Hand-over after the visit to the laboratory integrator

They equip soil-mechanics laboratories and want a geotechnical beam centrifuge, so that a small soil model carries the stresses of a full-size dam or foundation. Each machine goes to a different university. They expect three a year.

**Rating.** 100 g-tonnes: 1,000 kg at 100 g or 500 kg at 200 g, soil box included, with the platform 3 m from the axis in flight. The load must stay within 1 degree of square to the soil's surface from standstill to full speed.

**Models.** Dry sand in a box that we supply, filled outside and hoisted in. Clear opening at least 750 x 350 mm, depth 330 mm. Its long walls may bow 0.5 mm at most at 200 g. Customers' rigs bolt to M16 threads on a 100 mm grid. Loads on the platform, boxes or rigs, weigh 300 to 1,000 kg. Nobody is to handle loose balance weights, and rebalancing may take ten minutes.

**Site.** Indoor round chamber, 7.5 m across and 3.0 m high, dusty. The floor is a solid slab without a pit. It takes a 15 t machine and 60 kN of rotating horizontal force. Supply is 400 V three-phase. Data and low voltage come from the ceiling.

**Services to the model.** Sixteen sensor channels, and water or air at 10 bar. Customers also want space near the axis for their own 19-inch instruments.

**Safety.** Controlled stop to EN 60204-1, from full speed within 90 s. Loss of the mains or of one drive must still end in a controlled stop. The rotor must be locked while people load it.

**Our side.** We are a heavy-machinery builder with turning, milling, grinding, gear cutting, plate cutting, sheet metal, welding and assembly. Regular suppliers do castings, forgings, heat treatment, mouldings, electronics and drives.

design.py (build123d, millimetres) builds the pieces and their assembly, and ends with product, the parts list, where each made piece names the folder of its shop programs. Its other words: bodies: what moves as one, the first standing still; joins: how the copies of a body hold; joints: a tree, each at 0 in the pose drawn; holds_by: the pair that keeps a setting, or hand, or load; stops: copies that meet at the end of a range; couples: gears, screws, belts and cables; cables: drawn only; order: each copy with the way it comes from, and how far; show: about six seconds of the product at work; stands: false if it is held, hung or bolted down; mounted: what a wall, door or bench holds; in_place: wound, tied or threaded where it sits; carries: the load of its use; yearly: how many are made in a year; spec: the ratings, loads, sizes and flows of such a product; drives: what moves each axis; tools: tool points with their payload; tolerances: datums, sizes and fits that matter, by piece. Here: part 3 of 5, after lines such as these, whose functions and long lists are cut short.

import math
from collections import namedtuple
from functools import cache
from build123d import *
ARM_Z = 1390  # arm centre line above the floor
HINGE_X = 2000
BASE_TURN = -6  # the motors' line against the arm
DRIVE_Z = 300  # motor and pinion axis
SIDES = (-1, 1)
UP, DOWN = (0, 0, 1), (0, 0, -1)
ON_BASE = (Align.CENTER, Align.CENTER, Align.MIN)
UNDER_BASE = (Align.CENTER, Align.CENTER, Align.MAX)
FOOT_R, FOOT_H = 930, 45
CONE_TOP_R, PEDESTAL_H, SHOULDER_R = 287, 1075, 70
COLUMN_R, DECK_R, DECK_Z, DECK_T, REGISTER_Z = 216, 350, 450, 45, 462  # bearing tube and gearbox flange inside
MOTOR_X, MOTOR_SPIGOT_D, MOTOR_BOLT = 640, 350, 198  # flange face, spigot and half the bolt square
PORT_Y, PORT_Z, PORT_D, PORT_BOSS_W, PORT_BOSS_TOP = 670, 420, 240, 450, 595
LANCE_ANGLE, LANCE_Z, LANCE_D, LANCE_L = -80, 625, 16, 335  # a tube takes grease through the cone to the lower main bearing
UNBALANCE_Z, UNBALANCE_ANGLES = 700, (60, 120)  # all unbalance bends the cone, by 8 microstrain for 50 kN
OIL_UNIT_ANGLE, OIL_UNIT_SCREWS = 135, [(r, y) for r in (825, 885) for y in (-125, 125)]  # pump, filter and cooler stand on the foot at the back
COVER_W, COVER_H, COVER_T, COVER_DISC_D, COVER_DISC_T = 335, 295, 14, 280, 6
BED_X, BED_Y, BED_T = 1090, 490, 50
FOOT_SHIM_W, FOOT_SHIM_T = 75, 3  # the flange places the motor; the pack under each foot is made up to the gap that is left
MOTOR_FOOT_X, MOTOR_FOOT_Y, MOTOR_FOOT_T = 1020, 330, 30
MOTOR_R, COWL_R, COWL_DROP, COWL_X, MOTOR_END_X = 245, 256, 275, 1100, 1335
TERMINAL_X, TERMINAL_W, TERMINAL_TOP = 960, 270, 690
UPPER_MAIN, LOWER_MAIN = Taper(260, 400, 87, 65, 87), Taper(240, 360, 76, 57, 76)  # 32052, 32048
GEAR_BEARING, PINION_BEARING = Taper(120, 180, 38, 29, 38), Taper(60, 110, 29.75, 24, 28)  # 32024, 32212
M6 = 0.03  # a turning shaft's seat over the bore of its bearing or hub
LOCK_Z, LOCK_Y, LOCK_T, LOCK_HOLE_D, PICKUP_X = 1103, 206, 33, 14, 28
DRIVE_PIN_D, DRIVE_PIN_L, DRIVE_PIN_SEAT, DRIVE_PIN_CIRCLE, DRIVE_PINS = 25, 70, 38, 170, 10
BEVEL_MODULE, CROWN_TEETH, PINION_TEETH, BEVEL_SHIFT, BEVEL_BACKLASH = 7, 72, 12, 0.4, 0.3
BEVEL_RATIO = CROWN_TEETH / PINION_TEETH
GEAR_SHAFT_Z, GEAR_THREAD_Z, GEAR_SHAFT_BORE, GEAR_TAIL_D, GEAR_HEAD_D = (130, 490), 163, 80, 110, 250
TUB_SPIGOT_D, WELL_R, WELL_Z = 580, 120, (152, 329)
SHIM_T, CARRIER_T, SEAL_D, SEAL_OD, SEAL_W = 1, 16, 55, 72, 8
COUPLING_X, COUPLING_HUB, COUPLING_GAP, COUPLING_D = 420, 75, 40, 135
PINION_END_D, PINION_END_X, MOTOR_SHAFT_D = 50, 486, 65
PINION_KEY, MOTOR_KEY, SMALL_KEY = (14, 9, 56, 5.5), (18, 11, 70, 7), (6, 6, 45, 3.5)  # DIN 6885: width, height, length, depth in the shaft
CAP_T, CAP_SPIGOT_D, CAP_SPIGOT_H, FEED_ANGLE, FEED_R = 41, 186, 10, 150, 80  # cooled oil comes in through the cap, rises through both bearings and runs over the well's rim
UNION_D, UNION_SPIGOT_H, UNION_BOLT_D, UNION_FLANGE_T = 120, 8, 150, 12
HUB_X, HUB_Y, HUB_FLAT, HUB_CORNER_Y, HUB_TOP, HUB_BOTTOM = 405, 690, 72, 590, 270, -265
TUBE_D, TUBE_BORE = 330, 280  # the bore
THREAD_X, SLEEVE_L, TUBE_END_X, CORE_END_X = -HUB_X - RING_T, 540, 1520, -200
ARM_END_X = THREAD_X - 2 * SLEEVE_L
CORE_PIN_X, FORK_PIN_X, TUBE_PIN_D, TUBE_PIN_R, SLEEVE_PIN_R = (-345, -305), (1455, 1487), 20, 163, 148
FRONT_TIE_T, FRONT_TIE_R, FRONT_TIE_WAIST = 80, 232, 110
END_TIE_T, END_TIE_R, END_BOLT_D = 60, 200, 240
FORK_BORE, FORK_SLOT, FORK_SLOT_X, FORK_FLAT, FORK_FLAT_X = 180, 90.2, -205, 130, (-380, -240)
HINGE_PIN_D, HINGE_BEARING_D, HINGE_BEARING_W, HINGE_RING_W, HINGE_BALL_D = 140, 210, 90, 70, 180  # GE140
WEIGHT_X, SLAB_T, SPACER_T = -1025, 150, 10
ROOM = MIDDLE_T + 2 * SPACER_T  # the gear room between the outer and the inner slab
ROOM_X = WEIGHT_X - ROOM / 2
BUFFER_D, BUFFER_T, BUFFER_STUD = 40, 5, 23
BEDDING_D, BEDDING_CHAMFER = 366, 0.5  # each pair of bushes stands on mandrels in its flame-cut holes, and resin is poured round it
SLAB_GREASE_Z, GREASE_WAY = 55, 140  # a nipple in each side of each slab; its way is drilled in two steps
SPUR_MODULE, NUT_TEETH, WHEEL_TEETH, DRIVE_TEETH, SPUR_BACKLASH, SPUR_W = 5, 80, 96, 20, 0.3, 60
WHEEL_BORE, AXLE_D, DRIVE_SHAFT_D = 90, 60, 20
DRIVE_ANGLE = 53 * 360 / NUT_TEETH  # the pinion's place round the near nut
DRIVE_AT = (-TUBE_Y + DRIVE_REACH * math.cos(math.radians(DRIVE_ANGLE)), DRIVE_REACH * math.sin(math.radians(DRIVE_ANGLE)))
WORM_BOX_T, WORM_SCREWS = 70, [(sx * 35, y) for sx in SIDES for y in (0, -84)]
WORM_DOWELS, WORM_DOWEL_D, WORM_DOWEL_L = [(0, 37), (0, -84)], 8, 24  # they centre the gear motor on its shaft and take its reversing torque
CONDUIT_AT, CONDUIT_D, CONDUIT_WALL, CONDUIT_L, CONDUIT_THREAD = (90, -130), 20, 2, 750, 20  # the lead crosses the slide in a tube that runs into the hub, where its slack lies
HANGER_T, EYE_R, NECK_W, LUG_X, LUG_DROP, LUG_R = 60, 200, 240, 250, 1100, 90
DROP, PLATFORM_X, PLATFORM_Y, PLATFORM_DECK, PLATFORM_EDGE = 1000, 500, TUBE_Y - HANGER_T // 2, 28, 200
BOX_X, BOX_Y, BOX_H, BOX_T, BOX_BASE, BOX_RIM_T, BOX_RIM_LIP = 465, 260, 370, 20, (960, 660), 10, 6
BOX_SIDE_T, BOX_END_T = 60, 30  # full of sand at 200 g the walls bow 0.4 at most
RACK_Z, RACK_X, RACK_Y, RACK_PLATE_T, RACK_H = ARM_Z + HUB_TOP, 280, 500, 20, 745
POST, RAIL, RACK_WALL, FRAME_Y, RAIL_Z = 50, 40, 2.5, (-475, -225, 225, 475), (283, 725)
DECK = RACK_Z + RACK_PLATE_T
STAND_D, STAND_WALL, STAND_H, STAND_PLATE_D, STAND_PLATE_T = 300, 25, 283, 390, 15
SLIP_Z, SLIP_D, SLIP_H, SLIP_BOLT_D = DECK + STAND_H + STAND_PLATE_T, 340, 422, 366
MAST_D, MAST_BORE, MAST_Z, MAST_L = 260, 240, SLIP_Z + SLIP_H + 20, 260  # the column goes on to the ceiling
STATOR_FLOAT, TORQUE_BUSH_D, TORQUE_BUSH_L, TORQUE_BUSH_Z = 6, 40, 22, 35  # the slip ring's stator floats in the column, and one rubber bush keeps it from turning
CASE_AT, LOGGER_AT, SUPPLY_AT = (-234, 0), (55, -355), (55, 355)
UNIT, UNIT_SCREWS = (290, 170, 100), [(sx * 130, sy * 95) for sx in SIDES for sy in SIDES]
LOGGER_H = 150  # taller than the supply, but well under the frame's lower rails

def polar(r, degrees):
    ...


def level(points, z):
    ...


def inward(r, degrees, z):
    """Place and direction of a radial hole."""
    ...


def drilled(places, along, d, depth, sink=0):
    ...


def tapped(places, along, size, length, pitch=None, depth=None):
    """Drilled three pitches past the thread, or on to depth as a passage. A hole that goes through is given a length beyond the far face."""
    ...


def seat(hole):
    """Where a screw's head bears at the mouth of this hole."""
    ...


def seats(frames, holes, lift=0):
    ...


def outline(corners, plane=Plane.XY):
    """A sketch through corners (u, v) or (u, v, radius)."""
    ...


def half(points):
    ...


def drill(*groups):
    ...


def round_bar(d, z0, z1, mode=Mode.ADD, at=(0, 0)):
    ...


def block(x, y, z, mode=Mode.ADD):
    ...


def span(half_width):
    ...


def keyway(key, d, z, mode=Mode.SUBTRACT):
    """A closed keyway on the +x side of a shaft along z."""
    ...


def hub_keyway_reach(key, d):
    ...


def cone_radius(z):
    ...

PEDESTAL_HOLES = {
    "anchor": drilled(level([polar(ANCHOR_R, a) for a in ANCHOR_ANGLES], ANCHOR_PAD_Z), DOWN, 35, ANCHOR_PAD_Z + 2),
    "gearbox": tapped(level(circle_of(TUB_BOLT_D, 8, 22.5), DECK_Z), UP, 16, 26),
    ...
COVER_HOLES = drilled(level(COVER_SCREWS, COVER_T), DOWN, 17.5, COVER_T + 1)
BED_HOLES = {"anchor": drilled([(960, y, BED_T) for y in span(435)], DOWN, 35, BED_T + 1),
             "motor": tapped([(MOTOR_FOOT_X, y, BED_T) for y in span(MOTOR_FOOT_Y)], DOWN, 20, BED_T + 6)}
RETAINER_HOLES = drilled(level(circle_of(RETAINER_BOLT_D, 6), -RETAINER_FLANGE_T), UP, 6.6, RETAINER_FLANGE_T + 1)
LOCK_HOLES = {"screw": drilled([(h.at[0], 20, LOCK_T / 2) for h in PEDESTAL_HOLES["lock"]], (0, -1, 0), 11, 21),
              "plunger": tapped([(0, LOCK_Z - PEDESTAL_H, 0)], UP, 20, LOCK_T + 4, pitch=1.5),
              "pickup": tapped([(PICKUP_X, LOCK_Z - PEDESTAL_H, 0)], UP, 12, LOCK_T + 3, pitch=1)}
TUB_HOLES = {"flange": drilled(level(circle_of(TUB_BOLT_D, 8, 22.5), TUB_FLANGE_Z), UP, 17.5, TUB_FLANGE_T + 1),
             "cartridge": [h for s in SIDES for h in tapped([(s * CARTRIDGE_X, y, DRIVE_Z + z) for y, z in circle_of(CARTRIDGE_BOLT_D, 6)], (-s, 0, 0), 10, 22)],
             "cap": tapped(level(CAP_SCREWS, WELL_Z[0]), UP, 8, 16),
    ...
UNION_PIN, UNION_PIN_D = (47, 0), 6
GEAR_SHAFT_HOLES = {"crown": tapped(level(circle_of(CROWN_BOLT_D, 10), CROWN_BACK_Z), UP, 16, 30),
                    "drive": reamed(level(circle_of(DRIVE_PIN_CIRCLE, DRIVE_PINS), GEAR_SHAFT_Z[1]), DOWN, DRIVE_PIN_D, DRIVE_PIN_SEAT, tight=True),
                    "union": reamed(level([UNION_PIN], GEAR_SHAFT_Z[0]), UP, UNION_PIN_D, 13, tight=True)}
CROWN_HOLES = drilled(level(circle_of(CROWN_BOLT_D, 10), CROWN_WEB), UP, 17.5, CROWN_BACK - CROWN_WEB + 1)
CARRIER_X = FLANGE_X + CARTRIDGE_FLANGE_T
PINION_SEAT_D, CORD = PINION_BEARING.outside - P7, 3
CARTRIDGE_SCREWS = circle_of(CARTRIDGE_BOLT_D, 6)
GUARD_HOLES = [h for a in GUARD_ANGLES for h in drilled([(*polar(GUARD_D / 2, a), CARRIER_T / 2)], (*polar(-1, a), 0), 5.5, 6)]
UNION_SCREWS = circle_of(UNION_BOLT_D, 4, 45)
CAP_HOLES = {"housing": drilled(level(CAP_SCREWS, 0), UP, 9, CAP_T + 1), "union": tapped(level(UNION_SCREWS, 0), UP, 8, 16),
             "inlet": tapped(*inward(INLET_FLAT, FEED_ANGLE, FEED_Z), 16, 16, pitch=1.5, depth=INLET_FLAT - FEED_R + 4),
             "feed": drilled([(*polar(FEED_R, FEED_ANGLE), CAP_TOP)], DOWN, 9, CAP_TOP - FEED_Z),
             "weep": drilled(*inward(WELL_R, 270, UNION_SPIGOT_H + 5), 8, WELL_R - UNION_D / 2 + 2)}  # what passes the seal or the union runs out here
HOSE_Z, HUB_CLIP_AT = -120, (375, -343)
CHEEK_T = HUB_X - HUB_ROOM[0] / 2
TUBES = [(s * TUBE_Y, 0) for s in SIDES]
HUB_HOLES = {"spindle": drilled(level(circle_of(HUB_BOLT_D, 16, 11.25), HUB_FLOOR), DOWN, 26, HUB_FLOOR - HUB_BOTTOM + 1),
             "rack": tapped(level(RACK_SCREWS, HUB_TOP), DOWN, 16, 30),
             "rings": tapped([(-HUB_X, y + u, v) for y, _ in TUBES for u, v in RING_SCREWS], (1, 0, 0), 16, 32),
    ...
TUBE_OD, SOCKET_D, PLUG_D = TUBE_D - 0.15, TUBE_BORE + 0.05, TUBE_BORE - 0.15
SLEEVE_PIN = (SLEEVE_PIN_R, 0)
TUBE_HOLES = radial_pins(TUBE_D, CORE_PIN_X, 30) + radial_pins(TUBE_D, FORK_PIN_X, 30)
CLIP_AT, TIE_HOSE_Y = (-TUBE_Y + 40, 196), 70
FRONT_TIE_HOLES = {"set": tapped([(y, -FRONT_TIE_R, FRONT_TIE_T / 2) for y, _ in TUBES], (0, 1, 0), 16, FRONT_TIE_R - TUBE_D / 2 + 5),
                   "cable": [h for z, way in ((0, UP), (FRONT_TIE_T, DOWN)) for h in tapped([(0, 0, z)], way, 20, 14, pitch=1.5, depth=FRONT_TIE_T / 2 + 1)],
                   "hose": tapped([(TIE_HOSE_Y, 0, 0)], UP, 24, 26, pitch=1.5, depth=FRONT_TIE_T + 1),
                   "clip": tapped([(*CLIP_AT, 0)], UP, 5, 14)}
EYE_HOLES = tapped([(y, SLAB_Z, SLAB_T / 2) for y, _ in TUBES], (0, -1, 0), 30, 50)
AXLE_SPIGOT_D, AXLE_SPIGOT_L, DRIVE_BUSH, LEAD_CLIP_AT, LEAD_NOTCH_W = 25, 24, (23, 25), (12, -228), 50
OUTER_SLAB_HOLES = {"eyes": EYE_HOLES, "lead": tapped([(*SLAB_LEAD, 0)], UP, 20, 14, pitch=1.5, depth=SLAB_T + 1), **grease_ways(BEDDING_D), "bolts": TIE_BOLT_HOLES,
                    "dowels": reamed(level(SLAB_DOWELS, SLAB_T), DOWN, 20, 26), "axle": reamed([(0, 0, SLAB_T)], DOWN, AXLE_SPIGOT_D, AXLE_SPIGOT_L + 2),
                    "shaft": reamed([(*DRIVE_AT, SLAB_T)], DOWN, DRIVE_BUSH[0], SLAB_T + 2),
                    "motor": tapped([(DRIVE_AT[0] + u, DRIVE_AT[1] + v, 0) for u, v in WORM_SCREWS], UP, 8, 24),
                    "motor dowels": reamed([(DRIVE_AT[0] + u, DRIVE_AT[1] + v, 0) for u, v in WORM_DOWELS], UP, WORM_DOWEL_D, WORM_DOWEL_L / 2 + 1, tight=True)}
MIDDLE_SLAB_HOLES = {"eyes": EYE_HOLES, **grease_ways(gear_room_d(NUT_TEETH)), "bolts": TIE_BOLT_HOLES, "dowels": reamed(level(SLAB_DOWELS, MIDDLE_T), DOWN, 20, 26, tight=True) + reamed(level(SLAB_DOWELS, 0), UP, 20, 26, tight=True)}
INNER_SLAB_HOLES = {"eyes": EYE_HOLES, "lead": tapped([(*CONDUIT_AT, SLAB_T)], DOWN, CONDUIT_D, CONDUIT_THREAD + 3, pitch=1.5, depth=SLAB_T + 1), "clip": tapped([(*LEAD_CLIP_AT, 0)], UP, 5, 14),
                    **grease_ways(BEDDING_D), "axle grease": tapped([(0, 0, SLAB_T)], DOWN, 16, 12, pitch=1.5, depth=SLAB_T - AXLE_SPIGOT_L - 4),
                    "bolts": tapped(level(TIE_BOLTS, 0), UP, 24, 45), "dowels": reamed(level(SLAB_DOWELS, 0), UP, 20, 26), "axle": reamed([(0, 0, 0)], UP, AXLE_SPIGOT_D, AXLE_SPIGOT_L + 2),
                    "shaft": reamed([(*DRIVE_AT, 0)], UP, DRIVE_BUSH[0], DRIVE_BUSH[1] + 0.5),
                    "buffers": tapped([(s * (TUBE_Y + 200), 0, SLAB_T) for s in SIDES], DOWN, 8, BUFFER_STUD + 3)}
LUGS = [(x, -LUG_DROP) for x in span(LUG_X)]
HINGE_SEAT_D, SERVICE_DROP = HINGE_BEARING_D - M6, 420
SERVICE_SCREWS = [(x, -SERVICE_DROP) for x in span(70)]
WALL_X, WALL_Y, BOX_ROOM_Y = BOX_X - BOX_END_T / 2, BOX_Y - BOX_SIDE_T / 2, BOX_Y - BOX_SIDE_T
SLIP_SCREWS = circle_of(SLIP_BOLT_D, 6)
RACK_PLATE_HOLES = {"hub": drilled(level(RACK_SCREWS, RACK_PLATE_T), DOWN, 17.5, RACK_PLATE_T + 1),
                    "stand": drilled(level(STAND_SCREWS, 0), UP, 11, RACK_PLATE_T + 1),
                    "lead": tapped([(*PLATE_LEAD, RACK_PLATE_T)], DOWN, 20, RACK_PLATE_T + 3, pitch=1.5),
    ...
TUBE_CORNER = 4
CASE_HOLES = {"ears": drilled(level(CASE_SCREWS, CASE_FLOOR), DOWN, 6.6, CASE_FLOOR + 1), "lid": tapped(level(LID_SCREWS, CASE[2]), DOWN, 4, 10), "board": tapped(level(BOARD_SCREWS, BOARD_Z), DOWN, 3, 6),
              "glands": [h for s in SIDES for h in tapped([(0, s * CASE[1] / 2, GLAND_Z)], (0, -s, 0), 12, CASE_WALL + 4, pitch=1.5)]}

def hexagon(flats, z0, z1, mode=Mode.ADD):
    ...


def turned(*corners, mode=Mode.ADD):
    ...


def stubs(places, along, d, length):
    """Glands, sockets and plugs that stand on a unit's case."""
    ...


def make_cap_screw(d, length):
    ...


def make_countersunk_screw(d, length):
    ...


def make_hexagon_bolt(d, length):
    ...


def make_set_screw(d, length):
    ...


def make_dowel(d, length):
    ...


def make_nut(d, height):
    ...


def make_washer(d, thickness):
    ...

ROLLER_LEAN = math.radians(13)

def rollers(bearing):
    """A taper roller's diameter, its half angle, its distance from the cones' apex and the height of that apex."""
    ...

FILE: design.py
@cache
def make_bearing_cone(bearing):
    d, taper, reach, apex = rollers(bearing)
    long, front, count = 0.68 * bearing.cone, bearing.width - bearing.cone, int(1.35 * (bearing.bore + bearing.outside) / d)
    low, high = bearing.width - 0.87 * bearing.cone, bearing.width - 0.19 * bearing.cone
    small, large = (2 * (z - apex) * math.tan(ROLLER_LEAN - taper) + 0.4 for z in (low, high))
    with BuildPart() as cone:
        turned((bearing.bore, front), (small + 0.24 * d, front), (small + 0.24 * d, low), (small, low), (large, high), (large + 0.7 * d, high), (large + 0.7 * d, bearing.width), (bearing.bore, bearing.width, 1.5))
        with Locations(*[Rot(0, 0, 360 * (k + 0.5) / count) * Pos(0, 0, apex) * Rot(0, math.degrees(ROLLER_LEAN), 0) * Pos(0, 0, reach) for k in range(count)]):
            Cone((reach - long / 2) * math.tan(taper), (reach + long / 2) * math.tan(taper), long)
    return cone.part


LockNut = namedtuple("LockNut", "d pitch outside width")
SPINDLE_NUT, GEAR_NUT, PINION_NUT = LockNut(LOWER_MAIN.bore, 4, 300, 34), LockNut(GEAR_BEARING.bore, 2, 155, 20), LockNut(PINION_BEARING.bore, 2, 80, 11)


@cache
def make_lock_nut(size):
    with BuildPart() as nut:
        turned((size.d, 0), (size.outside, 0, 0.2 * size.width), (size.outside, size.width, 0.5), (size.d, size.width))
        with PolarLocations(size.outside / 2, 4):
            Box(0.6 * size.width, 0.6 * size.width, size.width, align=ON_BASE, mode=Mode.SUBTRACT)
    return nut.part


@cache
def make_shaft_seal(size):
    d, outside, width = size
    with BuildPart() as seal:
        turned((outside, 0), (outside, width, 0.5), (d + 2, width), (d + 2, 4), (d, 2.5), (d, 1.5), (d + 5, 1), (d + 5, width - 2), (outside - 4, width - 2), (outside - 4, 0))
    return seal.part


@cache
def make_key(size):
    with BuildPart() as key:
        with BuildSketch():
            SlotOverall(size[2], size[0])
        extrude(amount=size[1])
    return key.part


@cache
def make_o_ring(bore):
    with BuildPart() as ring:
        Torus((bore + CORD) / 2, CORD / 2)
    return ring.part


def keyed_bore(d, key, z0, z1):
    round_bar(d, z0, z1, Mode.SUBTRACT)
    block((0, hub_keyway_reach(key, d)), span(key[0] / 2), (z0, z1), Mode.SUBTRACT)


JAW_ROOT_D, JAW_ANGLE, SPIDER_PLAY, COUPLING_NECK_D = 78, 27, 2, 115
MOTOR_HUB_HOLES = tapped([(0, COUPLING_NECK_D / 2, 52)], (0, -1, 0), 10, 28)


def jaws(first, z0, z1, mode=Mode.ADD):
    section = half([(JAW_ROOT_D / 2, z0), (COUPLING_D / 2, z0), (COUPLING_D / 2, z1), (JAW_ROOT_D / 2, z1)])
    for k in range(4):
        revolve(section.rotate(Axis.Z, first + 90 * k - JAW_ANGLE / 2), Axis.Z, JAW_ANGLE, mode=mode)


@cache
def make_pinion_coupling_hub():
    with BuildPart() as hub:
        turned((0, 0), (COUPLING_NECK_D, 0, 1), (COUPLING_NECK_D, COUPLING_HUB - 28), (COUPLING_D, COUPLING_HUB - 28), (COUPLING_D, COUPLING_HUB), (0, COUPLING_HUB))
        jaws(0, COUPLING_HUB, COUPLING_HUB + COUPLING_GAP - SPIDER_PLAY)
        keyed_bore(PINION_END_D, PINION_KEY, 0, COUPLING_HUB)
    return hub.part


@cache
def make_coupling_spider():
    with BuildPart() as spider:
        turned((66, 0), (COUPLING_D, 0), (COUPLING_D, COUPLING_GAP), (66, COUPLING_GAP))
        for first in (0, 45):
            jaws(first, 0, COUPLING_GAP, Mode.SUBTRACT)
    return spider.part


@cache
def make_motor_coupling_hub():
    with BuildPart() as hub:
        turned((0, 0), (COUPLING_D, 0), (COUPLING_D, 28), (COUPLING_NECK_D, 28), (COUPLING_NECK_D, COUPLING_HUB, 1), (0, COUPLING_HUB))
        jaws(45, SPIDER_PLAY - COUPLING_GAP, 0)
        keyed_bore(MOTOR_SHAFT_D + 0.05, MOTOR_KEY, 0, COUPLING_HUB)
        drill(MOTOR_HUB_HOLES)
    return hub.part


# The motor is drawn along z, from the main axis, with y up.
MOTOR_FLANGE_W, MOTOR_FLANGE_T, MOTOR_SEAM_X, MOTOR_JOURNAL_D, AIR_GAP_D = 460, 30, 945, 80, 300
MOTOR_SHAFT_X = COUPLING_X + COUPLING_HUB + COUPLING_GAP
MOTOR_KEY_X = MOTOR_SHAFT_X + COUPLING_HUB / 2
TERMINAL_Y, GLAND_HEIGHT, FOOT_LEVEL = 120, 618, BED_T + FOOT_SHIM_T - DRIVE_Z
MOTOR_EYE_X, COWL_SCREW_X = 705, 1135


def fan_cowl(inset):
    with BuildPart() as cowl:
        r, low = COWL_R - inset, inset - COWL_DROP
        with BuildSketch(Plane.XY.offset(COWL_X + inset)):
            Circle(r)
            add(outline([(-r, 0), (-r, low, 85 - inset), (r, low, 85 - inset), (r, 0)]))
        extrude(amount=MOTOR_END_X - COWL_X - 2 * inset)
        fillet(cowl.faces().sort_by(Axis.Z)[-1].edges(), 55 - inset)
    return cowl.part


@cache
def make_motor_stator():
    with BuildPart() as stator:
        turned((0, MOTOR_X - 5), (MOTOR_SPIGOT_D - 0.05, MOTOR_X - 5, 1), (MOTOR_SPIGOT_D - 0.05, MOTOR_X + MOTOR_FLANGE_T), (2 * MOTOR_R, MOTOR_X + MOTOR_FLANGE_T, 12), (2 * MOTOR_R, MOTOR_SEAM_X - 4), (2 * MOTOR_R - 8, MOTOR_SEAM_X),
               (2 * MOTOR_R, MOTOR_SEAM_X + 4), (2 * MOTOR_R, COWL_X), (0, COWL_X))
        add(fan_cowl(0))
        add(fan_cowl(4), mode=Mode.SUBTRACT)
        with BuildSketch(Plane.XY.offset(MOTOR_END_X)):
            for y in range(-168, 169, 24):
                with Locations((0, y)):
                    SlotOverall(2 * math.sqrt(190 ** 2 - y ** 2), 10)
        extrude(amount=-4, mode=Mode.SUBTRACT)
        with BuildSketch(Plane.XY.offset(MOTOR_X)):
            RectangleRounded(MOTOR_FLANGE_W, MOTOR_FLANGE_W, 30)
            with GridLocations(2 * MOTOR_BOLT, 2 * MOTOR_BOLT, 2, 2):
                Circle(11, mode=Mode.SUBTRACT)
        extrude(amount=MOTOR_FLANGE_T)
        for s in SIDES:
            foot = [(120, FOOT_LEVEL), (MOTOR_FOOT_Y + 40, FOOT_LEVEL), (MOTOR_FOOT_Y + 40, FOOT_LEVEL + MOTOR_FOOT_T), (MOTOR_FOOT_Y - 40, FOOT_LEVEL + MOTOR_FOOT_T, 15), (200, -90), (120, -170)]
            extrude(outline([(s * x, *rest) for x, *rest in foot], Plane.XY.offset(MOTOR_FOOT_X + 65)), amount=-185, dir=UP)
            drill(drilled([(s * MOTOR_FOOT_Y, FOOT_LEVEL + MOTOR_FOOT_T, MOTOR_FOOT_X)], (0, -1, 0), 22, MOTOR_FOOT_T))
        lid = TERMINAL_TOP - DRIVE_Z - 14
        with BuildSketch(Plane.XZ.offset(-lid)):
            with Locations((0, TERMINAL_X)):
                RectangleRounded(2 * TERMINAL_Y, TERMINAL_W - 24, 14)
        extrude(amount=lid - 200)
        with BuildSketch(Plane.XZ.offset(-lid)):
            with Locations((0, TERMINAL_X)):
                RectangleRounded(2 * TERMINAL_Y + 20, TERMINAL_W, 20)
        extrude(amount=-14)
        for s in SIDES:
            stubs([(s * TERMINAL_Y, GLAND_HEIGHT - DRIVE_Z, TERMINAL_X + 50)], (s, 0, 0), 56, 26)
            stubs([(s * TERMINAL_Y, GLAND_HEIGHT - DRIVE_Z, TERMINAL_X + z) for z in (-15, -60)], (s, 0, 0), 24, 22)
            stubs([(0, GLAND_HEIGHT - DRIVE_Z + 10, TERMINAL_X + s * (TERMINAL_W / 2 - 12))], (0, 0, s), 56, 24)
        with Locations(Location((0, MOTOR_R + 8, MOTOR_EYE_X), (0, 90, 0))):
            Torus(16, 5)  # lifting eye
        stubs([(0, COWL_R - 2, COWL_SCREW_X)], (0, 1, 0), 22, 12)  # the cowl's screw
        round_bar(120, COWL_X, COWL_X + 20)
        round_bar(AIR_GAP_D + 2, MOTOR_X + 70, COWL_X - 40, Mode.SUBTRACT)
        round_bar(MOTOR_JOURNAL_D + 0.06, MOTOR_X - 5, COWL_X + 20, Mode.SUBTRACT)
    return stator.part


@cache
def make_motor_rotor():
    shoulder, fan = MOTOR_SHAFT_X + COUPLING_HUB, COWL_X + 110
    with BuildPart() as rotor:
        turned((0, MOTOR_SHAFT_X), (MOTOR_SHAFT_D + M6, MOTOR_SHAFT_X, 1), (MOTOR_SHAFT_D + M6, shoulder), (MOTOR_JOURNAL_D, shoulder), (MOTOR_JOURNAL_D, MOTOR_X + 70.2), (AIR_GAP_D, MOTOR_X + 70.2, 15), (AIR_GAP_D, COWL_X - 40.2, 15),
               (MOTOR_JOURNAL_D, COWL_X - 40.2), (MOTOR_JOURNAL_D, fan), (420, fan), (420, fan + 6), (100, fan + 6), (100, fan + 60), (0, fan + 60))
        with Locations((0, 0, fan)):
            with PolarLocations(150, 9):
                Box(110, 5, 75, align=UNDER_BASE)
        keyway(MOTOR_KEY, MOTOR_SHAFT_D, MOTOR_KEY_X)
    return rotor.part


# The connection box hangs on the rear boss
JUNCTION_W, JUNCTION_DEPTH = 236, 150
JUNCTION_POWER, JUNCTION_ENCODER, JUNCTION_SENSORS = (30, 95), (-45, 95), (-40, 40, 80)
JUNCTION_GAUGE, JUNCTION_PUMP, JUNCTION_FLOW = (82, 95), (-85, 125), (-85, 75)


@cache
def make_connection_box():
    with BuildPart() as box:
        with BuildSketch():
            RectangleRounded(COVER_W, COVER_H, 30)
        extrude(amount=COVER_T)
        with BuildSketch():
            RectangleRounded(JUNCTION_W, COVER_H - 10, 12)
        extrude(amount=JUNCTION_DEPTH)
        for s in SIDES:
            stubs([(s * JUNCTION_W / 2, *JUNCTION_POWER)], (s, 0, 0), 56, 26)
            stubs([(s * JUNCTION_W / 2, *at) for at in (JUNCTION_ENCODER, JUNCTION_GAUGE)], (s, 0, 0), 24, 22)
        stubs([(JUNCTION_W / 2, *at) for at in (JUNCTION_PUMP, JUNCTION_FLOW)], (1, 0, 0), 24, 22)
        stubs([(x, COVER_H / 2 - 5, 60) for x in JUNCTION_SENSORS], (0, 1, 0), 20, 20)
        stubs([(x, 5 - COVER_H / 2, 100) for x in (-70, 0, 70)], (0, -1, 0), 60, 40)  # sockets for both drives and the signals
        stubs([(0, -60, 0)], DOWN, 20, 20)
        drill(COVER_HOLES)
    return box.part


BREATHER_TAIL, BARB_L, OIL_SENSOR_L, VIBRATION_H, PICKUP_L = 72, 42, 55, 36, 62
NIPPLE_DEEP = 5.5  # length of the thread
NIPPLE_HEAD = 6.5  # diameter of the head's bead, which the coupler grips
Nipple = namedtuple("Nipple", "d af body angle z out")  # thread, the hexagon's flats and height, the head's lean, the height at which its axis leaves the thread's, and the way along that to its foot
ANGLED_NIPPLE, STRAIGHT_NIPPLE, SLAB_NIPPLE = Nipple(10, 11, 14, 90, 9, 5.5), Nipple(10, 11, 3, 0, 3, 0), Nipple(16, 17, 4, 0, 4, 0)


@cache
def make_grease_nipple(form):
    lean = math.radians(form.angle)
    along = (math.sin(lean), 0, math.cos(lean))
    with BuildPart() as nipple:
        Cylinder(form.d / 2, NIPPLE_DEEP, align=(Align.CENTER, Align.CENTER, Align.MAX))
        chamfer(nipple.edges().group_by(Axis.Z)[0], 0.6)
        with BuildSketch():
            RegularPolygon(form.af / 2, 6, major_radius=False, rotation=30)  # a flat faces +x
        extrude(amount=form.body)
        with BuildSketch(Plane(origin=(0, 0, form.z), x_dir=(along[2], 0, -along[0]), z_dir=(0, -1, 0))):  # half the head
            f = form.out
            Polygon((0, 0), (3, 0), (3, f), (2.45, f + 1.4), (2.45, f + 2.8), (NIPPLE_HEAD / 2, f + 3.8), (NIPPLE_HEAD / 2, f + 4.9), (1.6, f + 7.5), (0, f + 7.5), align=None)
        revolve(axis=Axis((0, 0, form.z), along))
        with Locations(Plane(origin=(0, 0, form.z), x_dir=(along[2], 0, -along[0]), z_dir=along).offset(form.out + 7.5)):
            Cylinder(1, 1, mode=Mode.SUBTRACT)
            with Locations((0, 0, -0.9)):
                Sphere(0.9)  # the ball that closes it
        with Locations((0, 0, -NIPPLE_DEEP)):
            Cylinder(1.25, NIPPLE_DEEP + form.z, align=(Align.CENTER, Align.CENTER, Align.MIN), mode=Mode.SUBTRACT)
    return nipple.part


@cache
def make_grease_lance():
    with BuildPart() as lance:
        turned((0, -14), (12, -14, 1), (12, 0), (LANCE_D, 0), (LANCE_D, LANCE_L), (0, LANCE_L))
        hexagon(17, LANCE_L - 12, LANCE_L)
        add(Pos(0, 0, LANCE_L) * make_grease_nipple(STRAIGHT_NIPPLE))
        round_bar(4, -14, LANCE_L, Mode.SUBTRACT)
    return lance.part


@cache
def make_breather():
    with BuildPart() as breather:
        turned((0, -BREATHER_TAIL), (13, -BREATHER_TAIL), (13, -16), (24, -16, 1), (24, 0), (22, 0), (22, 14), (34, 14), (34, 32, 5), (0, 32))
        hexagon(36, 0, 10)
    return breather.part


@cache
def make_hose_barb(d=16, tail=13):
    with BuildPart() as barb:
        turned((0, -12), (d, -12, 1), (d, 0), (tail, 0), (tail, BARB_L, 1), (0, BARB_L))
        hexagon(d + 6, 0, 8)
        round_bar(tail - 4, -12, BARB_L, Mode.SUBTRACT)
    return barb.part


WALL_FITTING_Z = (-105, 32)


@cache
def make_wall_fitting():
    tail, nose = WALL_FITTING_Z
    with BuildPart() as fitting:
        turned((0, tail), (20, tail, 1), (20, -22), (24, -22, 1), (24, 0), (20, 0), (20, nose, 1), (0, nose))
        hexagon(30, 0, 10)
        round_bar(12, tail, nose, Mode.SUBTRACT)
    return fitting.part


# The oil unit is drawn from the main axis, on its seat, with x outward.
OIL_PLATE_X, OIL_PLATE_Y, OIL_PLATE_T, OIL_BLOCK_Y, OIL_BLOCK_H, OIL_PORT_L, OIL_PORT_Z = (808, 1060), 140, 8, 100, 90, 35, 50
OIL_SUCTION_X, OIL_PRESSURE_X, OIL_PUMP_X, OIL_PUMP_Z, OIL_PUMP_D = 1030, 970, 990, 155, 135


@cache
def make_oil_unit():
    with BuildPart() as unit:
        block(OIL_PLATE_X, span(OIL_PLATE_Y), (0, OIL_PLATE_T))
        block((845, OIL_PLATE_X[1]), span(OIL_BLOCK_Y), (0, OIL_BLOCK_H))  # manifold
        block((845, 915), (5, OIL_BLOCK_Y), (0, 235))  # plate cooler
        round_bar(76, 0, 215, at=(880, -55))  # filter
        with Locations(Location((OIL_PUMP_X, 0, OIL_PUMP_Z), (90, 0, 0))):
            Cylinder(OIL_PUMP_D / 2, 2 * OIL_PLATE_Y)
        stubs([(x, -OIL_BLOCK_Y, OIL_PORT_Z) for x in (OIL_SUCTION_X, OIL_PRESSURE_X)], (0, -1, 0), 30, OIL_PORT_L)
        stubs([(880, OIL_BLOCK_Y, z) for z in (125, 205)], (0, 1, 0), 26, 12)  # couplers for the cooling water
        stubs([(OIL_PUMP_X + x, -OIL_PLATE_Y, OIL_PUMP_Z + 30) for x in span(25)], (0, -1, 0), 24, 22)
        drill(drilled(level(OIL_UNIT_SCREWS, OIL_PLATE_T), DOWN, 11, OIL_PLATE_T))
    return unit.part


@cache
def make_drain_plug():
    with BuildPart() as plug:
        turned((0, -14), (20, -14, 1), (20, 0), (25, 0), (25, 4, 0.5), (0, 4))
        hexagon(19, 4, 12)
    return plug.part


@cache
def make_oil_sensor():
    with BuildPart() as sensor:
        turned((0, -90), (12, -90, 2), (12, -14), (20, -14, 1), (20, 0), (22, 0), (22, OIL_SENSOR_L, 2), (0, OIL_SENSOR_L))
        hexagon(27, 0, 10)
    return sensor.part


@cache
def make_vibration_sensor():
    with BuildPart() as sensor:
        turned((0, -10), (8, -10, 0.8), (8, 0), (20, 0), (20, VIBRATION_H, 2), (0, VIBRATION_H))
        hexagon(22, 0, 9)
        stubs([(8, 0, VIBRATION_H - 11)], (1, 0, 0), 12, 14)
    return sensor.part


@cache
def make_speed_pickup():
    with BuildPart() as pickup:
        turned((0, -LOCK_T), (12, -LOCK_T, 0.5), (12, PICKUP_L - LOCK_T, 1), (0, PICKUP_L - LOCK_T))
        hexagon(17, 0, 4)
    return pickup.part


PLUNGER_D, PLUNGER_TRAVEL, PLUNGER_HEX = 12, 12, 10

@cache
def make_plunger_body():
    with BuildPart() as body:
        turned((0, -LOCK_T), (20, -LOCK_T, 0.9), (20, 0), (0, 0))
        hexagon(22, 0, PLUNGER_HEX)
        stubs([(-8, 0, PLUNGER_HEX / 2)], (-1, 0, 0), 7, 12)  # its switch
        round_bar(PLUNGER_D + 0.06, -LOCK_T, PLUNGER_HEX, Mode.SUBTRACT)
    return body.part


@cache
def make_plunger():
    tip, knob = -LOCK_T - PLUNGER_TRAVEL, PLUNGER_HEX + 0.3
    with BuildPart() as plunger:
        turned((0, tip), (PLUNGER_D, tip, 1), (PLUNGER_D, knob), (0, knob))
        revolve(half([(0, knob), (10, knob), (10, knob + 12, 8), (16.5, knob + 18, 3), (16.5, knob + 32, 8), (0, knob + 32)]), Axis.Z)
    return plunger.part


# The fluid union hangs under the gear shaft.
UNION_Z, UNION_H, UNION_PORT_Z, UNION_TOP = WELL_Z[0] - CAP_T, 70, -45, 75


@cache
def make_union_case():
    with BuildPart() as case:
        turned((60.1, UNION_SPIGOT_H), (UNION_D - 0.4, UNION_SPIGOT_H, 1), (UNION_D - 0.4, 0), (176, 0), (176, -UNION_FLANGE_T), (110, -UNION_FLANGE_T), (110, -UNION_H, 3), (0, -UNION_H), (0, 10 - UNION_H), (60.1, 10 - UNION_H))
        stubs([(50, 0, UNION_PORT_Z)], (1, 0, 0), 26, 40)
        drill(drilled(level(UNION_SCREWS, -UNION_FLANGE_T), UP, 9, UNION_FLANGE_T))
    return case.part


@cache
def make_union_rotor():
    low, top, flange = UNION_SPIGOT_H + 0.2, GEAR_SHAFT_Z[0] - UNION_Z - 1, GEAR_TAIL_D - 2
    with BuildPart() as rotor:
        turned((0, 10.2 - UNION_H), (60, 10.2 - UNION_H), (60, low), (flange, low), (flange, top), (GEAR_SHAFT_BORE - 0.2, top), (GEAR_SHAFT_BORE - 0.2, top + 14, 1), (16, top + 14), (16, UNION_TOP, 1), (0, UNION_TOP))
        round_bar(UNION_PIN_D + 0.4, UNION_SPIGOT_H, top, Mode.SUBTRACT, UNION_PIN)
    return rotor.part


@cache
def make_hinge_bearing_outer():
    with BuildPart() as ring:
        turned((0, -HINGE_RING_W / 2), (HINGE_BEARING_D, -HINGE_RING_W / 2, 1), (HINGE_BEARING_D, HINGE_RING_W / 2, 1), (0, HINGE_RING_W / 2))
        Sphere(HINGE_BALL_D / 2 + 0.05, mode=Mode.SUBTRACT)
    return ring.part


@cache
def make_hinge_bearing_inner():
    with BuildPart() as ring:
        Sphere(HINGE_BALL_D / 2)
        round_bar(HINGE_BEARING_D, *span(HINGE_BEARING_W / 2), Mode.INTERSECT)
        round_bar(HINGE_PIN_D, *span(HINGE_BEARING_W / 2), Mode.SUBTRACT)
    return ring.part


EyeBolt = namedtuple("EyeBolt", "d length collar outer inner height")
SLAB_EYE, BOX_EYE = EyeBolt(30, 45, 65, 108, 60, 109), EyeBolt(16, 27, 35, 63, 35, 62)  # DIN 580


@cache
def make_eye_bolt(size):
    with BuildPart() as bolt:
        turned((0, -size.length), (size.d, -size.length, size.d / 15), (size.d, 0), (size.collar, 0), (size.collar, size.d / 3), (0.45 * size.d, 0.7 * size.d), (0, 0.7 * size.d))
        with Locations(Location((0, 0, size.height - size.outer / 2), (90, 0, 0))):
            Torus((size.outer + size.inner) / 4, (size.outer - size.inner) / 4)
    return bolt.part


@cache
def make_conduit_bush():
    with BuildPart() as bush:
        turned((0, -15), (25, -15, 0.5), (25, 0), (0, 0))
        hexagon(30, 0, 6)
        round_bar(CONDUIT_D + 1.5, -15, 6, Mode.SUBTRACT)
    return bush.part


GROMMET_T = 5


@cache
def make_conduit_grommet():
    bore = CONDUIT_D - 2 * CONDUIT_WALL
    with BuildPart() as grommet:
        turned((10, -14), (bore, -14, 1), (bore, 0), (CONDUIT_D, 0), (CONDUIT_D, GROMMET_T, 1.5), (10, GROMMET_T, 1.5))
    return grommet.part


RANGE_SENSOR_Z = (-68, 12)


@cache
def make_range_sensor():
    tail, lens = RANGE_SENSOR_Z
    with BuildPart() as sensor:
        turned((0, tail), (12, tail), (12, -CHEEK_T), (18, -CHEEK_T, 0.5), (18, lens, 0.5), (0, lens))
        hexagon(24, 0, 4)
    return sensor.part


@cache
def make_buffer():
    with BuildPart() as buffer:
        turned((0, -BUFFER_STUD), (8, -BUFFER_STUD, 0.8), (8, 0), (BUFFER_D, 0), (BUFFER_D, BUFFER_T, 1.5), (0, BUFFER_T))
    return buffer.part


@cache
def make_wrapped_bush():
    with BuildPart() as bush:
        turned((DRIVE_SHAFT_D, 0), (DRIVE_BUSH[0], 0, 0.4), (DRIVE_BUSH[0], DRIVE_BUSH[1], 0.4), (DRIVE_SHAFT_D, DRIVE_BUSH[1]))
    return bush.part


# The worm gear motor is drawn from its seat on the outer slab, about its hollow shaft, with y up.
WORM_R, WORM_DROP, WORM_SLEEVE_D, WORM_MOTOR_L = 48, 56, 40, 230


@cache
def make_worm_motor_case():
    pin_room, pin_depth = WORM_DOWEL_D + 0.05, WORM_DOWEL_L / 2 + 1
    with BuildPart() as case:
        with BuildSketch(Plane.XY.offset(-WORM_BOX_T)):
            Circle(WORM_R)
            add(outline([(-WORM_R, 0), (WORM_R, 0), (WORM_R, -100, 10), (-WORM_R, -100, 10)]))
        extrude(amount=WORM_BOX_T)
        with Locations(Plane(origin=(WORM_R, -WORM_DROP, -WORM_BOX_T / 2 - 4), z_dir=(1, 0, 0))):
            Cylinder(30, 10, align=ON_BASE)
            with Locations((0, 0, 10)):
                Cylinder(37, WORM_MOTOR_L - WORM_R - 50, align=ON_BASE)
            Cylinder(24, WORM_MOTOR_L - WORM_R, align=ON_BASE)  # encoder
        with Locations(Plane(origin=(-WORM_R, -WORM_DROP, -WORM_BOX_T / 2 - 4), z_dir=(-1, 0, 0))):
            Cylinder(24, 14, align=ON_BASE)
            Box(14, 14, 32, align=ON_BASE)  # square for the hand crank
        round_bar(WORM_SLEEVE_D + 0.1, -WORM_BOX_T, 0, Mode.SUBTRACT)
        round_bar(56.4, -WORM_BOX_T / 2 - 12.2, -WORM_BOX_T / 2 + 12.2, Mode.SUBTRACT)
        drill(drilled(level(WORM_SCREWS, -WORM_BOX_T), UP, 9, WORM_BOX_T), drilled([(*WORM_DOWELS[0], 0)], DOWN, pin_room, pin_depth, sink=WORM_DOWEL_D + 1))
        with BuildSketch():  # the second dowel lies in a slot, and only takes the torque
            with Locations(WORM_DOWELS[1]):
                SlotCenterToCenter(2, pin_room, rotation=90)
        extrude(amount=-pin_depth, mode=Mode.SUBTRACT)
    return case.part


@cache
def make_worm_motor_output():
    with BuildPart() as output:
        round_bar(WORM_SLEEVE_D, -WORM_BOX_T, -1)
        round_bar(56, -WORM_BOX_T / 2 - 12, -WORM_BOX_T / 2 + 12)
        keyed_bore(DRIVE_SHAFT_D, SMALL_KEY, -WORM_BOX_T, 0)
    return output.part


SLIP_FLANGE_T, SLIP_SHAFT_D, SLIP_FLOOR, SLIP_RINGS, SLIP_RING_PITCH = 12, 120, 45, 20, 16
SLIP_SPIGOT_D, SLIP_TOP = MAST_BORE - 2 * STATOR_FLOAT, MAST_Z - SLIP_Z + 60
STATOR_HOLES = tapped(*inward(SLIP_SPIGOT_D / 2, 90, MAST_Z - SLIP_Z + TORQUE_BUSH_Z), 10, 24)
SLIP_SCREW_ROWS, SLIP_SCREW_ANGLES, BRUSH_COVER_ANGLE, BRUSH_COVER_Z = (172, 252, 352), (-140, -110, -80), -25, (95, 380)


@cache
def make_slip_ring_housing():
    with BuildPart() as housing:
        turned((STAND_D, 0), (STAND_PLATE_D, 0), (STAND_PLATE_D, SLIP_FLANGE_T), (SLIP_D, SLIP_FLANGE_T), (SLIP_D, SLIP_H, 8), (SLIP_SHAFT_D + 0.1, SLIP_H), (SLIP_SHAFT_D + 0.1, SLIP_H - 25), (SLIP_D - 12, SLIP_H - 25),
               (SLIP_D - 12, SLIP_FLOOR), (SLIP_SHAFT_D + 0.1, SLIP_FLOOR), (SLIP_SHAFT_D + 0.1, 20), (STAND_D, 20))
        with Locations((0, 0, SLIP_FLOOR)):
            with PolarLocations(111, 2):
                Box(40, 36, SLIP_H - SLIP_FLOOR - 25, align=ON_BASE)  # brush blocks
        stubs([(x, 0, 20) for x in span(78)], DOWN, 22, 18)
        stubs([(*polar(SLIP_D / 2 - 2, -50), z) for z in (SLIP_H - 85, SLIP_H - 165)], (*polar(1, -50), 0), 20, 8)  # inspection plugs
        for a in SLIP_SCREW_ANGLES:
            stubs([(*polar(SLIP_D / 2 - 2, a), z) for z in SLIP_SCREW_ROWS], (*polar(1, a), 0), 10, 5)  # the shell's screws
        with Locations(Rot(0, 0, BRUSH_COVER_ANGLE)):
            block((SLIP_D / 2 - 5, SLIP_D / 2 + 14), span(30), BRUSH_COVER_Z)
        drill(drilled(level(SLIP_SCREWS, SLIP_FLANGE_T), DOWN, 9, SLIP_FLANGE_T))
    return housing.part


@cache
def make_slip_ring_stator():
    collar = MAST_Z - SLIP_Z - STATOR_FLOAT
    with BuildPart() as stator:
        turned((80, 22), (SLIP_SHAFT_D, 22), (SLIP_SHAFT_D, SLIP_FLOOR + 0.2), (150, SLIP_FLOOR + 0.2), (150, SLIP_H - 25.2), (SLIP_SHAFT_D, SLIP_H - 25.2), (SLIP_SHAFT_D, SLIP_H + 4), (MAST_D, SLIP_H + 4), (MAST_D, collar),
               (SLIP_SPIGOT_D, collar), (SLIP_SPIGOT_D, SLIP_TOP, 2), (0, SLIP_TOP), (0, SLIP_TOP - 10), (80, SLIP_TOP - 10))
        with Locations(*[(0, 0, SLIP_FLOOR + 24 + k * SLIP_RING_PITCH) for k in range(SLIP_RINGS)]):
            Cylinder(90, SLIP_RING_PITCH - 6)
        round_bar(80, 22, SLIP_TOP - 10, Mode.SUBTRACT)
        stubs([(0, 0, SLIP_TOP)], UP, 40, 30)
        drill(STATOR_HOLES)
    return stator.part


@cache
def make_torque_bush():
    with BuildPart() as bush:
        turned((10.2, 0), (18, 0), (18, 4), (TORQUE_BUSH_D, 4, 0.5), (TORQUE_BUSH_D, TORQUE_BUSH_L - 4, 0.5), (18, TORQUE_BUSH_L - 4), (18, TORQUE_BUSH_L), (10.2, TORQUE_BUSH_L))
    return bush.part


UNIT_EAR_T, UNIT_SOCKET_Z, UNIT_SOCKET_L, UNIT_SOCKETS = 4, 60, 16, (-100, -25, 50, 110)


def rack_unit(height=UNIT[2]):
    """A case on two ears, with sockets toward the slip ring (+y) and at one end."""
    with BuildPart() as unit:
        with BuildSketch(Plane.XZ):
            with Locations((0, height / 2)):
                RectangleRounded(UNIT[0], height, 10)
        extrude(amount=UNIT[1] / 2, both=True)
        block(span(UNIT[0] / 2 - 5), span(UNIT_SCREWS[-1][1] + 9), (0, UNIT_EAR_T))
        stubs([(x, UNIT[1] / 2, UNIT_SOCKET_Z) for x in UNIT_SOCKETS], (0, 1, 0), 22, UNIT_SOCKET_L)
        stubs([(UNIT[0] / 2, 0, UNIT_SOCKET_Z)], (1, 0, 0), 22, UNIT_SOCKET_L)
        drill(drilled(level(UNIT_SCREWS, UNIT_EAR_T), DOWN, 6.6, UNIT_EAR_T))
    return unit.part


@cache
def make_data_logger():
    with BuildPart() as logger:
        add(rack_unit(LOGGER_H))
        stubs([(x, -UNIT[1] / 2, z) for x in range(-115, 116, 23) for z in (50, 100)], (0, -1, 0), 16, 8)  # 22 inputs; the arm load gauges' two are among the sockets
    return logger.part


@cache
def make_rotor_supply():
    with BuildPart() as supply:
        add(rack_unit())
        with Locations((0, 0, UNIT[2])):
            with GridLocations(20, 0, 13, 1):
                Box(4, UNIT[1], 14, align=ON_BASE)
    return supply.part


SERVICE_BOX, SERVICE_EAR_T, SERVICE_PORTS = (110, 80, 60), 6, (-28, 28)
SERVICE_LOOP = 84  # cable and hose loop this far beyond the hinge, which gives them the slack for the whole swing


@cache
def make_service_box():
    with BuildPart() as box:
        with BuildSketch():
            RectangleRounded(*SERVICE_BOX[:2], 6)
        extrude(amount=SERVICE_BOX[2])
        with BuildSketch():
            SlotCenterToCenter(2 * SERVICE_SCREWS[-1][0], 24)
            with Locations(*[(x, 0) for x, _ in SERVICE_SCREWS]):
                Circle(4.5, mode=Mode.SUBTRACT)
        extrude(amount=SERVICE_EAR_T)
        for s in SIDES:
            stubs([(x, s * SERVICE_BOX[1] / 2, 35) for x in SERVICE_PORTS], (0, s, 0), 24, 18)
    return box.part


ARM_CABLE_D, MOTOR_LEAD_D = 8, 10
CLIP_REACH, CLIP_WALL, CLIP_LEG_T = 12, 2.3, 1.8
CLIP_R, LEAD_CLIP_R = ARM_CABLE_D / 2 + CLIP_WALL, MOTOR_LEAD_D / 2 + CLIP_WALL


@cache
def make_cable_clip(radius=CLIP_R):
    with BuildPart() as clip:
        with BuildSketch(Plane.XZ):
            with Locations((-CLIP_REACH, radius)):
                Circle(radius)
            add(outline([(-CLIP_REACH, 0), (6, 0), (6, CLIP_LEG_T), (-CLIP_REACH, CLIP_LEG_T)]))
            with Locations((-CLIP_REACH, radius)):
                Circle(radius - CLIP_WALL, mode=Mode.SUBTRACT)
        extrude(amount=6, both=True)
        round_bar(5.3, 0, CLIP_LEG_T, Mode.SUBTRACT)
    return clip.part


def make_lead_clip():
    return make_cable_clip(LEAD_CLIP_R)


GAUGE_SPOTS, GAUGE_T = ((-45, 120), (HUB_X + 35, 135)), 5  # along and round the near tube


@cache
def make_strain_gauge():
    r = TUBE_OD / 2
    with BuildPart() as gauge:
        revolve(half([(r, -14), (r + GAUGE_T, -12), (r + GAUGE_T, 12), (r, 14)]).rotate(Axis.Z, -8), Axis.Z, 16)
    return gauge.part


CONE_GAUGE_T = 12


@cache
def make_cone_gauge():
    corners = [(cone_radius(UNBALANCE_Z + dz) + out, dz) for out, dz in ((0, -25), (CONE_GAUGE_T, -20), (CONE_GAUGE_T, 25), (0, 25))]
    with BuildPart() as gauge:
        revolve(half(corners).rotate(Axis.Z, -2.5), Axis.Z, 5)
    return gauge.part


GLAND_L, STAND_GLAND_L = 22, 28


@cache
def make_gland():
    with BuildPart() as gland:
        turned((0, -8), (12, -8), (12, 5.5), (16.7, 5.5), (16.7, 17), (12, GLAND_L), (0, GLAND_L))
        hexagon(15, 0, 3.5)
        round_bar(6.5, -8, GLAND_L, Mode.SUBTRACT)
    return gland.part


@cache
def make_stand_gland():
    with BuildPart() as gland:
        turned((0, -9), (20, -9), (20, 7), (26.5, 7), (26.5, 22), (20, STAND_GLAND_L), (0, STAND_GLAND_L))
        hexagon(24, 0, 4)
        round_bar(12.5, -9, STAND_GLAND_L, Mode.SUBTRACT)
    return gland.part


@cache
def make_tube_plug():
    with BuildPart() as plug:
        with BuildSketch():
            RectangleRounded(POST, POST, TUBE_CORNER)
        extrude(amount=5)
        fillet(plug.faces().sort_by(Axis.Z)[-1].edges(), 2)
        with BuildSketch():
            RectangleRounded(POST - 2 * RACK_WALL, POST - 2 * RACK_WALL, TUBE_CORNER - RACK_WALL)
            RectangleRounded(POST - 2 * RACK_WALL - 5, POST - 2 * RACK_WALL - 5, 1, mode=Mode.SUBTRACT)
        extrude(amount=-17)
    return plug.part


# ---------------------------------------------------------------- where things stand
def lift(z):
    return Pos(0, 0, z)


def turn(degrees):
    return Rot(0, 0, degrees)


def along_arm(x, y=0, z=0):
    return Plane(origin=(x, y, ARM_Z + z), x_dir=(0, 1, 0), z_dir=(1, 0, 0)).location


def spot(frame, *at):
    return [round(v, 3) for v in (frame * Pos(*at)).position]


def way_of(frame, *way):
    return [round(v, 5) for v in (frame * Pos(*(way or UP))).position - frame.position]


OVER = Rot(0, 180, 0)
FLOOR, BASE, HUB, RACK = Location(), turn(BASE_TURN), lift(ARM_Z), lift(RACK_Z)
BEDS = [BASE * turn(a) for a in (0, 180)]
DRIVES = [bed * lift(DRIVE_Z) * Plane.YZ.location for bed in BEDS]
PINIONS = [drive * turn(180 / PINION_TEETH + BASE_TURN * BEVEL_RATIO) for drive in DRIVES]
FRONT_BOSS, REAR_BOSS = [bed * Pos(0, -PORT_Y, PORT_Z) * Plane.XZ.location for bed in BEDS]
LOCK = BASE * Plane(origin=(0, LOCK_Y, PEDESTAL_H), x_dir=(-1, 0, 0), z_dir=(0, 1, 0)).location
PLUNGER, PICKUP = [LOCK * Pos(x, LOCK_Z - PEDESTAL_H, LOCK_T) for x in (0, PICKUP_X)]
BREATHER, VIBRATION, FILLER = seats([BASE], PEDESTAL_HOLES["breather"] + PEDESTAL_HOLES["vibration"] + TUB_HOLES["fill"])
DRAIN, OIL_SENSOR, SUCTION = seats([BASE], TUB_HOLES["oil"] + TUB_HOLES["suction"])
LANCE, NUT_PORT = seats([BASE], PEDESTAL_HOLES["lance"] + PEDESTAL_HOLES["nut port"])
CAP, GREASE_RETAINER, OIL_UNIT = BASE * lift(UNION_Z), BASE * lift(REGISTER_Z), BASE * turn(OIL_UNIT_ANGLE) * lift(FOOT_H)
OIL_INLET = CAP * seat(CAP_HOLES["inlet"][0])
CONE_GAUGES = [BASE * turn(a) * lift(UNBALANCE_Z) for a in UNBALANCE_ANGLES]
FOOT_SHIMS = [bed * Pos(*h.at) * turn(-90) for bed in BEDS for h in BED_HOLES["motor"]]
ANCHOR_NUTS = seats([BASE], PEDESTAL_HOLES["anchor"]) + seats(BEDS, BED_HOLES["anchor"])

ARM_TUBES = [along_arm(0, y) for y, _ in TUBES]
SLEEVES = [tube * lift(ARM_END_X + k * SLEEVE_L) for tube in ARM_TUBES for k in (0, 1)]
FORKS = [tube * lift(HINGE_X) for tube in ARM_TUBES]
HINGES = [fork * Plane(origin=(0, 0, 0), x_dir=UP, z_dir=(s, 0, 0)).location for fork, s in zip(FORKS, SIDES)]
LOCK_PLATES, PIN_COVERS = [[hinge * side * lift(FORK_FLAT) for hinge in HINGES] for side in (Location(), OVER)]
RINGS = [tube * lift(THREAD_X) for tube in ARM_TUBES]
HALF_RINGS = [ring * turn(a) for ring in RINGS for a in (0, 180)]
FRONT_TIE, END_TIE = along_arm(TUBE_END_X - FRONT_TIE_T), along_arm(ARM_END_X - END_TIE_T)
CLIP, HUB_CLIP = FRONT_TIE * Pos(*CLIP_AT) * OVER * turn(-90), HUB * Pos(*HUB_CLIP_AT, HUB_TOP) * turn(90)
WALL_FITTINGS = seats([HUB], HUB_HOLES["hose"]) + seats([FRONT_TIE], FRONT_TIE_HOLES["hose"])
CONDUIT_BUSH, RANGE_SENSOR = seats([HUB], HUB_HOLES["conduit"] + HUB_HOLES["range"])
GAUGES = [ARM_TUBES[0] * lift(x) * turn(a) for x, a in GAUGE_SPOTS]

OUTER_SLAB, MIDDLE_SLAB, INNER_SLAB = [along_arm(x) for x in (ROOM_X - SLAB_T, ROOM_X + SPACER_T, ROOM_X + ROOM)]
GREASE_RISE = math.degrees(math.asin(2 * SLAB_GREASE_Z / BEDDING_D))
GUIDE_BUSHES = [tube * turn(90 - s * (90 - GREASE_RISE)) * end for end in (lift(ROOM_X), lift(ROOM_X + ROOM) * Rot(180, 0, 0)) for tube, s in zip(ARM_TUBES, SIDES)]
SLAB_NIPPLES = [*seats([OUTER_SLAB], OUTER_SLAB_HOLES["grease"]), *seats([MIDDLE_SLAB], MIDDLE_SLAB_HOLES["grease"]), *seats([INNER_SLAB], INNER_SLAB_HOLES["grease"] + INNER_SLAB_HOLES["axle grease"])]
CONDUIT, LEAD_CLIP = INNER_SLAB * Pos(*CONDUIT_AT, SLAB_T - CONDUIT_THREAD), INNER_SLAB * Pos(*LEAD_CLIP_AT) * Rot(180, 0, 0)
EYES = [place * turn(a) for slab, a in ((OUTER_SLAB, 50), (MIDDLE_SLAB, 10), (INNER_SLAB, 100)) for place in seats([slab], EYE_HOLES)]
WORM_AXIS = along_arm(0, *DRIVE_AT)
WORM_CASE, WORM_SHAFT = WORM_AXIS * lift(ROOM_X - SLAB_T), WORM_AXIS * turn(DRIVE_ANGLE + 180 / DRIVE_TEETH)

BASKET_SIDES = [Pos(HINGE_X, 0, ARM_Z) * turn(a) * Pos(0, -PLATFORM_Y, 0) * Plane.XZ.location for a in (0, 180)]
KEEPERS = [side * face for side in BASKET_SIDES for face in (lift(HANGER_T), OVER)]
PIN_CAPS = [side * Pos(*at, HANGER_T) for side in BASKET_SIDES for at in LUGS]
PLATFORM = Pos(HINGE_X, 0, ARM_Z - DROP)
CONTAINER_SIDES, CONTAINER_ENDS = [[PLATFORM * turn(a + quarter) * Pos(0, -room, BOX_T) * Plane.XZ.location for a in (0, 180)] for quarter, room in ((0, BOX_ROOM_Y), (90, BOX_X - BOX_END_T))]
RIM = PLATFORM * lift(BOX_T + BOX_H)
SERVICE = BASKET_SIDES[1] * Pos(0, -SERVICE_DROP, 0) * OVER

POSTS = [Pos(x, y, DECK) for y in FRAME_Y for x in span(RACK_X - POST / 2)]
STRIPS = [turn(end) * Pos(0, FRAME_Y[0] - POST / 2, DECK + sum(RAIL_Z) / 2) * Plane.XZ.location * turn(a) for end in (0, 180) for a in (0, 180)]
CROSS_RAILS = [Plane(origin=(POST - RACK_X, y, DECK + z), x_dir=(0, 1, 0), z_dir=(1, 0, 0)).location for y in FRAME_Y for z in RAIL_Z]
BAY_RAILS, MIDDLE_RAILS = [[Plane(origin=(x, FRAME_Y[k] + POST / 2, DECK + z), x_dir=(-1, 0, 0), z_dir=(0, 1, 0)).location for k in bays for x in span(RACK_X - POST / 2) for z in RAIL_Z] for bays in ((0, 2), (1,))]
LOGGER, SUPPLY, AMPLIFIER = Pos(*LOGGER_AT, DECK), Pos(*SUPPLY_AT, DECK) * turn(180), Pos(*CASE_AT, DECK)
SLIP_RING, GLANDS = lift(SLIP_Z), seats([AMPLIFIER], CASE_HOLES["glands"])
LEAD_GLANDS = seats([FRONT_TIE], FRONT_TIE_HOLES["cable"]) + seats([RACK], RACK_PLATE_HOLES["lead"]) + seats([OUTER_SLAB], OUTER_SLAB_HOLES["lead"])
SENSOR_GLAND, TORQUE_BUSH = RACK * seat(RACK_PLATE_HOLES["sensor lead"][0]), SLIP_RING * seat(STATOR_HOLES[0])


def on(frames, points, z):
    return [frame * Pos(*at, z) for frame in frames for at in points]


Fastener = namedtuple("Fastener", "standard d length body places")
STANDARD_PARTS = {"ISO4762": make_cap_screw, "ISO10642": make_countersunk_screw, "ISO4017": make_hexagon_bolt, "DIN931": make_hexagon_bolt, "ISO4026": make_set_screw, "ISO2338": make_dowel,
                  "DIN6325": make_dowel, "ISO4032": make_nut, "ISO7089": make_washer}
# Socket screws are of class 12.9 and hexagon bolts of 10.9; all on the rotor, in the gearbox and at the motors go in with thread lock
FASTENERS = {
    "Gearbox screw": Fastener("ISO4762", 16, 50, "base", seats([BASE], TUB_HOLES["flange"])),
    "Gearbox pin": Fastener("ISO2338", 16, 50, "base", seats([BASE], TUB_HOLES["dowel"], -50)),
    "Retainer screw, thread lock": Fastener("ISO4762", 6, 16, "base", seats([GREASE_RETAINER], RETAINER_HOLES)),
    "Oil unit screw": Fastener("ISO4762", 10, 25, "base", seats([BASE], PEDESTAL_HOLES["oil unit"], OIL_PLATE_T)),
    "Cartridge screw": Fastener("ISO4762", 10, 50, "base", on(DRIVES, CARTRIDGE_SCREWS, CARRIER_X + CARRIER_T)),
    "Guard screw, thread lock": Fastener("ISO4762", 5, 12, "base", seats([drive * lift(CARRIER_X) for drive in DRIVES], GUARD_HOLES)),
    "Hub set screw": Fastener("ISO4026", 10, 20, "motors", seats([pinion * lift(MOTOR_SHAFT_X) for pinion in PINIONS], MOTOR_HUB_HOLES, (MOTOR_SHAFT_D + M6 - COUPLING_NECK_D) / 2 + 20)),
    "Bottom cap screw": Fastener("ISO4762", 8, 55, "base", seats([BASE], TUB_HOLES["cap"], CAP_T)),
    "Union screw": Fastener("ISO4762", 8, 20, "base", seats([CAP], CAP_HOLES["union"], UNION_FLANGE_T)),
    "Motor flange screw": Fastener("ISO4017", 20, 55, "base", seats([BASE], PEDESTAL_HOLES["motor"], MOTOR_FLANGE_T)),
    "Motor foot screw": Fastener("ISO4762", 20, 70, "base", seats(BEDS, BED_HOLES["motor"], FOOT_SHIM_T + MOTOR_FOOT_T)),
    "Boss screw": Fastener("ISO4762", 16, 35, "base", seats([BASE], PEDESTAL_HOLES["cover"], COVER_T)),
    "Lock block screw": Fastener("ISO4762", 10, 35, "base", seats([LOCK], LOCK_HOLES["screw"])),
    "Column screw": Fastener("ISO4762", 10, 40, "base", [TORQUE_BUSH * lift(TORQUE_BUSH_L)]),
    "Crown wheel screw": Fastener("ISO4762", 16, 55, "arm", seats([lift(DRIVE_Z)], CROWN_HOLES)),
    "Drive pin": Fastener("DIN6325", DRIVE_PIN_D, DRIVE_PIN_L, "arm", seats([FLOOR], GEAR_SHAFT_HOLES["drive"], -DRIVE_PIN_SEAT)),
    "Union pin": Fastener("ISO2338", UNION_PIN_D, 20, "arm", seats([FLOOR], GEAR_SHAFT_HOLES["union"], -12)),
    "Hub bolt": Fastener("ISO4017", 24, 90, "arm", seats([HUB], HUB_HOLES["spindle"])),
    "Tube pin": Fastener("DIN6325", TUBE_PIN_D, 60, "arm", seats(ARM_TUBES, TUBE_HOLES, TUBE_PIN_R - TUBE_D / 2 - 60)),
    "Sleeve pin": Fastener("ISO2338", 8, 24, "arm", on(SLEEVES, [SLEEVE_PIN], SLEEVE_L - 12)),
